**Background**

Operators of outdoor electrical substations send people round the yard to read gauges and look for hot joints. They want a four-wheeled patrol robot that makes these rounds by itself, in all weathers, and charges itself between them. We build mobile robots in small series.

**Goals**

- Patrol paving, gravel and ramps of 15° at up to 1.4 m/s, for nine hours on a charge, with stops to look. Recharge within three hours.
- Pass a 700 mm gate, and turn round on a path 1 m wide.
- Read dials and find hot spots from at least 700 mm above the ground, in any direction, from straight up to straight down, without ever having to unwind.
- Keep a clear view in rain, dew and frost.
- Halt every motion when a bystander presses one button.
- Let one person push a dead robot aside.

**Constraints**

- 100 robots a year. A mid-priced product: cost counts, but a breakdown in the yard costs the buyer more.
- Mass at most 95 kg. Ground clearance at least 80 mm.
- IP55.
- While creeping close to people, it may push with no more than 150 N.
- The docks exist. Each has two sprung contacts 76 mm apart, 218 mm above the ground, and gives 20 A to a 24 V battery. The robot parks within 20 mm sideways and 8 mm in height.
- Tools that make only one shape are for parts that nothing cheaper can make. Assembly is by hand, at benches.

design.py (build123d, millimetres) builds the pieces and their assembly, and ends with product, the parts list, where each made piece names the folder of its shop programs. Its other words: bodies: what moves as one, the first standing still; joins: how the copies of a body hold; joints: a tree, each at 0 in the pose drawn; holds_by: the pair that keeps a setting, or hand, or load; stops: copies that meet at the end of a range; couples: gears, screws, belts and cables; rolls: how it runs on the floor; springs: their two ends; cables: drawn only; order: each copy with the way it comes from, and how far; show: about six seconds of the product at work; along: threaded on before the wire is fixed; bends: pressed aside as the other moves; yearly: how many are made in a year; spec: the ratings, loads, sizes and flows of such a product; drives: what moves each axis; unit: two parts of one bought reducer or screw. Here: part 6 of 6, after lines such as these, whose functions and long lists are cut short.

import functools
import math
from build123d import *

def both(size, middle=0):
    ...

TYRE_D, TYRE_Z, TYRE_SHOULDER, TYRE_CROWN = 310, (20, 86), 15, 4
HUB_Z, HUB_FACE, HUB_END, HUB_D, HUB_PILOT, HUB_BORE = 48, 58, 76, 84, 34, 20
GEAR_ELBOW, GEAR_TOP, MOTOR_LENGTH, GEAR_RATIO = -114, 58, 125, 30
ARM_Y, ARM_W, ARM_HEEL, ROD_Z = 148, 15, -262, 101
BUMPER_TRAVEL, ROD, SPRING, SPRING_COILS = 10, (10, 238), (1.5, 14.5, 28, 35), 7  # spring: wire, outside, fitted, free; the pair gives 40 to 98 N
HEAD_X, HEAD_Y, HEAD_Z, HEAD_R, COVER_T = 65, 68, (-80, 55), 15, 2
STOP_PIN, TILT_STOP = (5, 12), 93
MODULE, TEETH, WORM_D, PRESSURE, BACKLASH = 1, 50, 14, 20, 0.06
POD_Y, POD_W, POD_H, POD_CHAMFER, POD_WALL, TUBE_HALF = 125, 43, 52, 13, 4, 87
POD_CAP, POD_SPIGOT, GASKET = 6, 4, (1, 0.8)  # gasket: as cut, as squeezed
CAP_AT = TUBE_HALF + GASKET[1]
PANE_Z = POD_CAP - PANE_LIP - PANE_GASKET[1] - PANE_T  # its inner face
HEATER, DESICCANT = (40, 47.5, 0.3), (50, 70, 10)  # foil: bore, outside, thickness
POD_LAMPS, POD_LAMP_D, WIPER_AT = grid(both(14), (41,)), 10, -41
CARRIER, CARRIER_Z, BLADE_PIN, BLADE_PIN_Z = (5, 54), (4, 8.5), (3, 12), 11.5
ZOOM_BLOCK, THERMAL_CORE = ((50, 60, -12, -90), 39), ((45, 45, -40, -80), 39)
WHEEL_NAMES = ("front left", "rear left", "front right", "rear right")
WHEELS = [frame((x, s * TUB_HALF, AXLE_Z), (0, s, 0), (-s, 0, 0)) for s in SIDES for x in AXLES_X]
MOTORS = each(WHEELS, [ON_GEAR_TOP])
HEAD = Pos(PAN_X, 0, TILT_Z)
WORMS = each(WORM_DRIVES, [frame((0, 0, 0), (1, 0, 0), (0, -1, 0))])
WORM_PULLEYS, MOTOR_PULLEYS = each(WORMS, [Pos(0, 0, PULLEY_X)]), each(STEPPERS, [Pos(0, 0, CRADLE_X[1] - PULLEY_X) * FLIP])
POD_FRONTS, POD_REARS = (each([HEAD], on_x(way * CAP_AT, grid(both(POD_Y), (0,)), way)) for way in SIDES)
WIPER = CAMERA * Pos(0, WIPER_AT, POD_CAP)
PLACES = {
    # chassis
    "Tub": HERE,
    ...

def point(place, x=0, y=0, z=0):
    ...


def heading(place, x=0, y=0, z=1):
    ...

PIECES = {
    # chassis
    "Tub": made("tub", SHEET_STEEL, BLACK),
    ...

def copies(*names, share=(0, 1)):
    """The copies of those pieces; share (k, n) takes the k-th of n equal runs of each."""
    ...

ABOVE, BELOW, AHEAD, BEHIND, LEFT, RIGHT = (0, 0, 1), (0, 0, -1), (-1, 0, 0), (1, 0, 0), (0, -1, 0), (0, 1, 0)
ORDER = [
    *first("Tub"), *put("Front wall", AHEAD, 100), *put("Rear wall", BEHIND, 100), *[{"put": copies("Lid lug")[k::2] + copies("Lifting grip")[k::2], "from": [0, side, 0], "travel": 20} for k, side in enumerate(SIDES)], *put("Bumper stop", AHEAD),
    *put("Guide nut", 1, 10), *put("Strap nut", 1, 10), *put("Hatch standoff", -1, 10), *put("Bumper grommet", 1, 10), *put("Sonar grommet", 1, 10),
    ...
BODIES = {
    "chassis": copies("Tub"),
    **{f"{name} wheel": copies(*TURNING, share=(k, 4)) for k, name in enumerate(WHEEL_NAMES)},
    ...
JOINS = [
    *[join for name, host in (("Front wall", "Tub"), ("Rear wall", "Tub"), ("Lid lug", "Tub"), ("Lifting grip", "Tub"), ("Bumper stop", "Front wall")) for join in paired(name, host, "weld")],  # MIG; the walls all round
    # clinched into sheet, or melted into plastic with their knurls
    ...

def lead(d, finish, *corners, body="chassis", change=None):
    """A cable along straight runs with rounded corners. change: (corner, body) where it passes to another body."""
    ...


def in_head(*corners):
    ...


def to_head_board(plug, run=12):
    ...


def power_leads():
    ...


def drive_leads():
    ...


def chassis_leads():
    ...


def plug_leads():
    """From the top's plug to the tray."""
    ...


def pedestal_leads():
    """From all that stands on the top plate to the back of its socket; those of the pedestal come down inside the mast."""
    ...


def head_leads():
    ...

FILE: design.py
def pod_leads():
    """Each twists in the tilt shaft's bore, rises from the axis through the notch without touching it, and reaches its plug in a slack bow. The plugs, JST GH, pass the bore."""
    face, rear = -CAP_AT - POD_CAP, lambda camera: -CAP_AT - camera[0][3] + 5
    runs = [(3.5, "blue", "thermal", [(rear(THERMAL_CORE), -POD_Y, 12), (36, -POD_Y, 12), (36, -102, 0), (0, -102, 0)], (10, 0)),
            (3.5, "blue", "zoom", [(rear(ZOOM_BLOCK), POD_Y, 12), (36, POD_Y, 12), (36, 102, -3.9), (0, 102, -3.9)], (17, -3.9)),
            (3, "grey", "wiper", [(face + POD_CAP + POD_SPIGOT + 32, POD_Y, WIPER_AT), (24, POD_Y, WIPER_AT), (24, 98, -22), (24, 98, -0.6), (0, 98, -0.6)], (23, -0.6))]
    runs += [(2, "red", "lamps", [(face + 18, POD_Y + y, z), (-50, POD_Y + y, z), (-30 + 4 * k, 96, 36), (-30 + 4 * k, 96, 2 + 2.2 * k), (0, 96, 2 + 2.2 * k)], (27 + 3 * k, 2 + 2.2 * k)) for k, (y, z) in enumerate(POD_LAMPS)]
    leads = []
    for d, finish, plug, inside, (y, z) in runs:
        (px, _, pz), end = to_head_board(plug)
        leads.append(lead(d, finish, *in_head(*inside, (0, y, z), (0, y, 21), (px, y - 12, pz), end), body="pods", change=(len(inside), "head")))
    for front, (body, _) in zip(POD_FRONTS, (THERMAL_CORE, ZOOM_BLOCK)):  # each window's heater joins its camera's lead at the plug
        tab, socket_z = sum(HEATER[:2]) / 4, body[3] - 2.5
        leads.append(lead(1.5, "red", *[point(front, 0, y, z) for y, z in ((tab, PANE_Z - HEATER[2]), (tab, -9.5), (32, -9.5), (32, socket_z), (17, socket_z))], body="pods"))
    return leads


# Supply. The 25.6 V 50 Ah pack (100 A) feeds the 80 A fuse, the main switch and the contactor's input stud by 16 mm2 leads. Its gauge reports charge, current and temperature by CAN (violet).
#   Drive rail, 25.6 V, 42 A rated and 80 A peak: contactor -> each dual driver by 10 mm2, and back to the pack.
#     Each servo motor with its brake (10.5 A, 21 A peak; brake 0.3 A) has one orange lead to its driver, its encoder a green one.
#     Violet, from the control board: CAN, logic supply, forward limit, both torque-off channels, brake supply, brake release and pre-charge.
#   The 15 A branch fuse, on the contactor's input stud, protects the thin leads to both converters. On the control board each outlet has a resettable fuse of about twice its load.
#   24 V rail, 6.2 A, from its converter -> control board -> lidar 0.4 A, head 0.75 A, 2 status lamps 0.1 A, fan 0.2 A, drivers' logic 0.2 A, and both channels of the stop circuit.
#   12 V rail, 10 A, from its converter -> computer 3 A; -> control board -> router 0.7 A, amplifier 0.8 A, inertial unit, 4 sonars.
#   5 V, made on the control board, for its controller and the air probe; the microphone is fed by the computer.
#   Stop circuit (yellow). Channel A, 1.3 A on a 2.6 A fuse: stop button -> release key's closed contact -> contactor's coil, the drivers' first torque-off inputs and their pre-charge,
#     and through a diode both stepper drivers and the wiper's regulator. Channel B, 1.2 A on a 2.6 A fuse: stop button -> the second torque-off inputs and the four brakes.
#     So the button cuts all seven drives and closes the brakes by wire, whatever the drive rail holds. The controller reads both channels, the head's rail, the key and the
#     contactor's mirror contact, and closes the contactor only if they agree.
#   Bumper: its tape switch (yellow) feeds the drivers' forward-limit inputs. Opened, they brake and refuse forward motion, but can still back away.
#     Backward the robot only creeps, watched by the rear sonars, and the drivers limit its push to 130 N.
#   Brake release: 80 A fuse -> 3 A fuse -> release key -> the stop button's third contact -> brakes, with the main switch off too; then 25 N pushes the robot.
#     With the pack empty, a hand-carried 24 V battery feeds the same key through the hatch's inlet and its 3 A fuse. Each of the two red leads to the key has a 5 A Schottky diode
#     sleeved into it: the empty pack can't drain that battery, and the inlet's pins are dead while the pack is full.
#     The turned key breaks channel A, so the robot cannot drive, and the button still closes the brakes.
#   Head: 24 V, channel A and ground (two ways each), CAN and two Ethernet links pass the neck's plug and the 18-way slip ring to the head board. Its two drivers run the steppers
#     (1.2 A; the worms lock, so no brakes), its 12 V converter feeds both cameras, the lamps and both window heaters (0.17 A each, on in cold or damp air), and its 5 V both encoders.
#   Ground: a plated screw hole bonds the control board to the tray, and a green strap bonds the rubber-mounted tray to the tub.
#     A link across the 24 V converter's two minus terminals joins the board's 0 V to the pack's: brake release, key sensing and pre-charge return by it.
#   Charging, 20 A: the rear contacts go by 4 mm2 leads and the 30 A fuse to the pack's charge port. Its ideal diode keeps them dead off the dock, and the gauge tells when current flows.
#     The controller then shuts the computer down and switches off the lidar at its outlet and the cameras on the head board; the window heaters stay on. It wakes them all before the robot leaves.
#   Ethernet (blue): the router's five ports go to computer, lidar, thermal imager, zoom camera and service port; a coaxial lead to the antenna.
#   All thirteen leads of the top pass one plug, which is unlatched through the hatch.
#   Heat: about 120 W is lost in the tub. The filter fan and the walls keep it within 10 K of the air outside.
# The leads to that plug and to the hatch have a service loop; they are drawn taut
CABLES = [*power_leads(), *drive_leads(), *chassis_leads(), *plug_leads(), *pedestal_leads(), *head_leads(), *pod_leads()]

# ---------------------------------------------------------------- product

WORM_AXES = ("pan", "tilt")
TOP_SPEED = round(math.degrees(1400 / (TYRE_D / 2)))  # 1.4 m/s, in degrees a second

product = {
    "name": "Four-wheeled substation patrol robot",
    "yearly": 100,
    "pieces": PIECES,
    "bodies": BODIES,
    "joins": JOINS,

    "joints": [
        *[{"name": name, "type": "hinge", "on": "chassis", "moves": f"{name} wheel", "at": point(at, z=HUB_Z), "axis": list(LEFT)} for name, at in zip(WHEEL_NAMES, WHEELS)],
        *[{"name": f"{name} motor", "type": "hinge", "on": "chassis", "moves": f"{name} rotor", "at": point(at), "axis": list(ABOVE)} for name, at in zip(WHEEL_NAMES, MOTORS)],
        {"name": "bumper", "type": "slide", "on": "chassis", "moves": "bumper", "at": [ARM_HEEL, 0, ROD_Z], "axis": list(BEHIND), "range": [0, BUMPER_TRAVEL]},
        {"name": "pan", "type": "hinge", "on": "chassis", "moves": "head", "at": point(HEAD, z=HEAD_Z[0]), "axis": list(ABOVE)},
        {"name": "tilt", "type": "hinge", "on": "head", "moves": "pods", "at": point(HEAD), "axis": list(RIGHT), "range": list(both(TILT_STOP))},
        *[{"name": f"{name} worm", "type": "hinge", "on": "head", "moves": f"{name} worm", "at": point(at), "axis": heading(at)} for name, at in zip(WORM_AXES, WORMS)],
        *[{"name": f"{name} motor", "type": "hinge", "on": "head", "moves": f"{name} rotor", "at": point(at), "axis": heading(at)} for name, at in zip(WORM_AXES, MOTOR_PULLEYS)],
        {"name": "wiper", "type": "hinge", "on": "pods", "moves": "wiper", "at": point(WIPER), "axis": list(AHEAD), "range": [-40, 40]},
        {"name": "blade", "type": "hinge", "on": "wiper", "moves": "blade", "at": point(WIPER, 0, -WIPER_AT, BLADE_PIN_Z), "axis": list(RIGHT), "range": [-1, 1], "holds_by": ["Wiper blade-1", "Camera window-1"]},
    ],
    "stops": [{"joint": "bumper", "at": 0, "between": ["Rod washer-1", "Bumper guide-3"]}, {"joint": "bumper", "at": BUMPER_TRAVEL, "between": ["Bumper bar-1", "Bumper stop-1"]},
              *[{"joint": "tilt", "at": at, "between": ["Stop pin-1", "Sensor arm-2"]} for at in both(TILT_STOP)]],
    "springs": [{"copy": f"Bumper spring-{k + 1}", "from": ["bumper", point(at)], "to": ["chassis", point(at, z=SPRING[2])]} for k, at in enumerate(PLACES["Bumper spring"])],
    "couples": [
        *[{"follows": f"{name} motor", "drive": name, "ratio": GEAR_RATIO * (1 if k < 2 else -1), "between": [f"Gearhead input-{k + 1}", f"Gearhead output-{k + 1}"], "unit": True} for k, name in enumerate(WHEEL_NAMES)],
        {"follows": "pan worm", "drive": "pan", "ratio": TEETH, "between": ["Worm-1", "Worm wheel-1"]},
        {"follows": "tilt worm", "drive": "tilt", "ratio": -TEETH, "between": ["Worm-2", "Worm wheel-2"]},
        *[{"follows": f"{name} motor", "drive": f"{name} worm", "between": [f"Motor pulley-{k}", f"Worm pulley-{k}"], "belt": f"Belt-{k}"} for k, name in enumerate(WORM_AXES, 1)],
    ],
    "drives": [
        *[{"joint": name, "by": [f"Servo motor-{k + 1}", f"Servo rotor-{k + 1}"], "rated": 17, "peak": 35, "speed": TOP_SPEED, "brake": True} for k, name in enumerate(WHEEL_NAMES)],
        {"joint": "pan", "by": ["Stepper-1", "Stepper rotor-1"], "rated": 3, "peak": 4, "speed": 60},
        {"joint": "tilt", "by": ["Stepper-2", "Stepper rotor-2"], "rated": 3, "peak": 4, "speed": 40},
        {"joint": "wiper", "by": ["Wiper motor-1", "Wiper shaft-1"], "rated": 0.2, "peak": 0.4, "speed": 160},
    ],
    "bends": [["Wiper blade-1", "Camera window-1"], ["Wiper blade-1", "Camera cap-1"]],
    "rolls": {"along": list(AHEAD), "wheels": [[name, f"Tyre-{k + 1}"] for k, name in enumerate(WHEEL_NAMES)]},
    "cables": CABLES,
    "order": ORDER,
    "show": [
        {"move": {"roll": 500}, "seconds": 1.6},
        {"move": {"pan": 75, "tilt": 45}, "seconds": 1.3},
        {"move": {"wiper": 40}, "seconds": 0.3},
        {"move": {"wiper": -40}, "seconds": 0.5},
        {"move": {"pan": -110, "tilt": -50, "wiper": 0}, "seconds": 1.8},
        {"move": {"pan": 0, "tilt": 0, "roll": 0}, "seconds": 1.6},
    ],
    "spec": {"size": [738, 592, 864], "grams": 84000, "volts": 24, "run_hours": 9, "ip": 55, "hot": dict.fromkeys(copies("Window heater"), 50)},
}
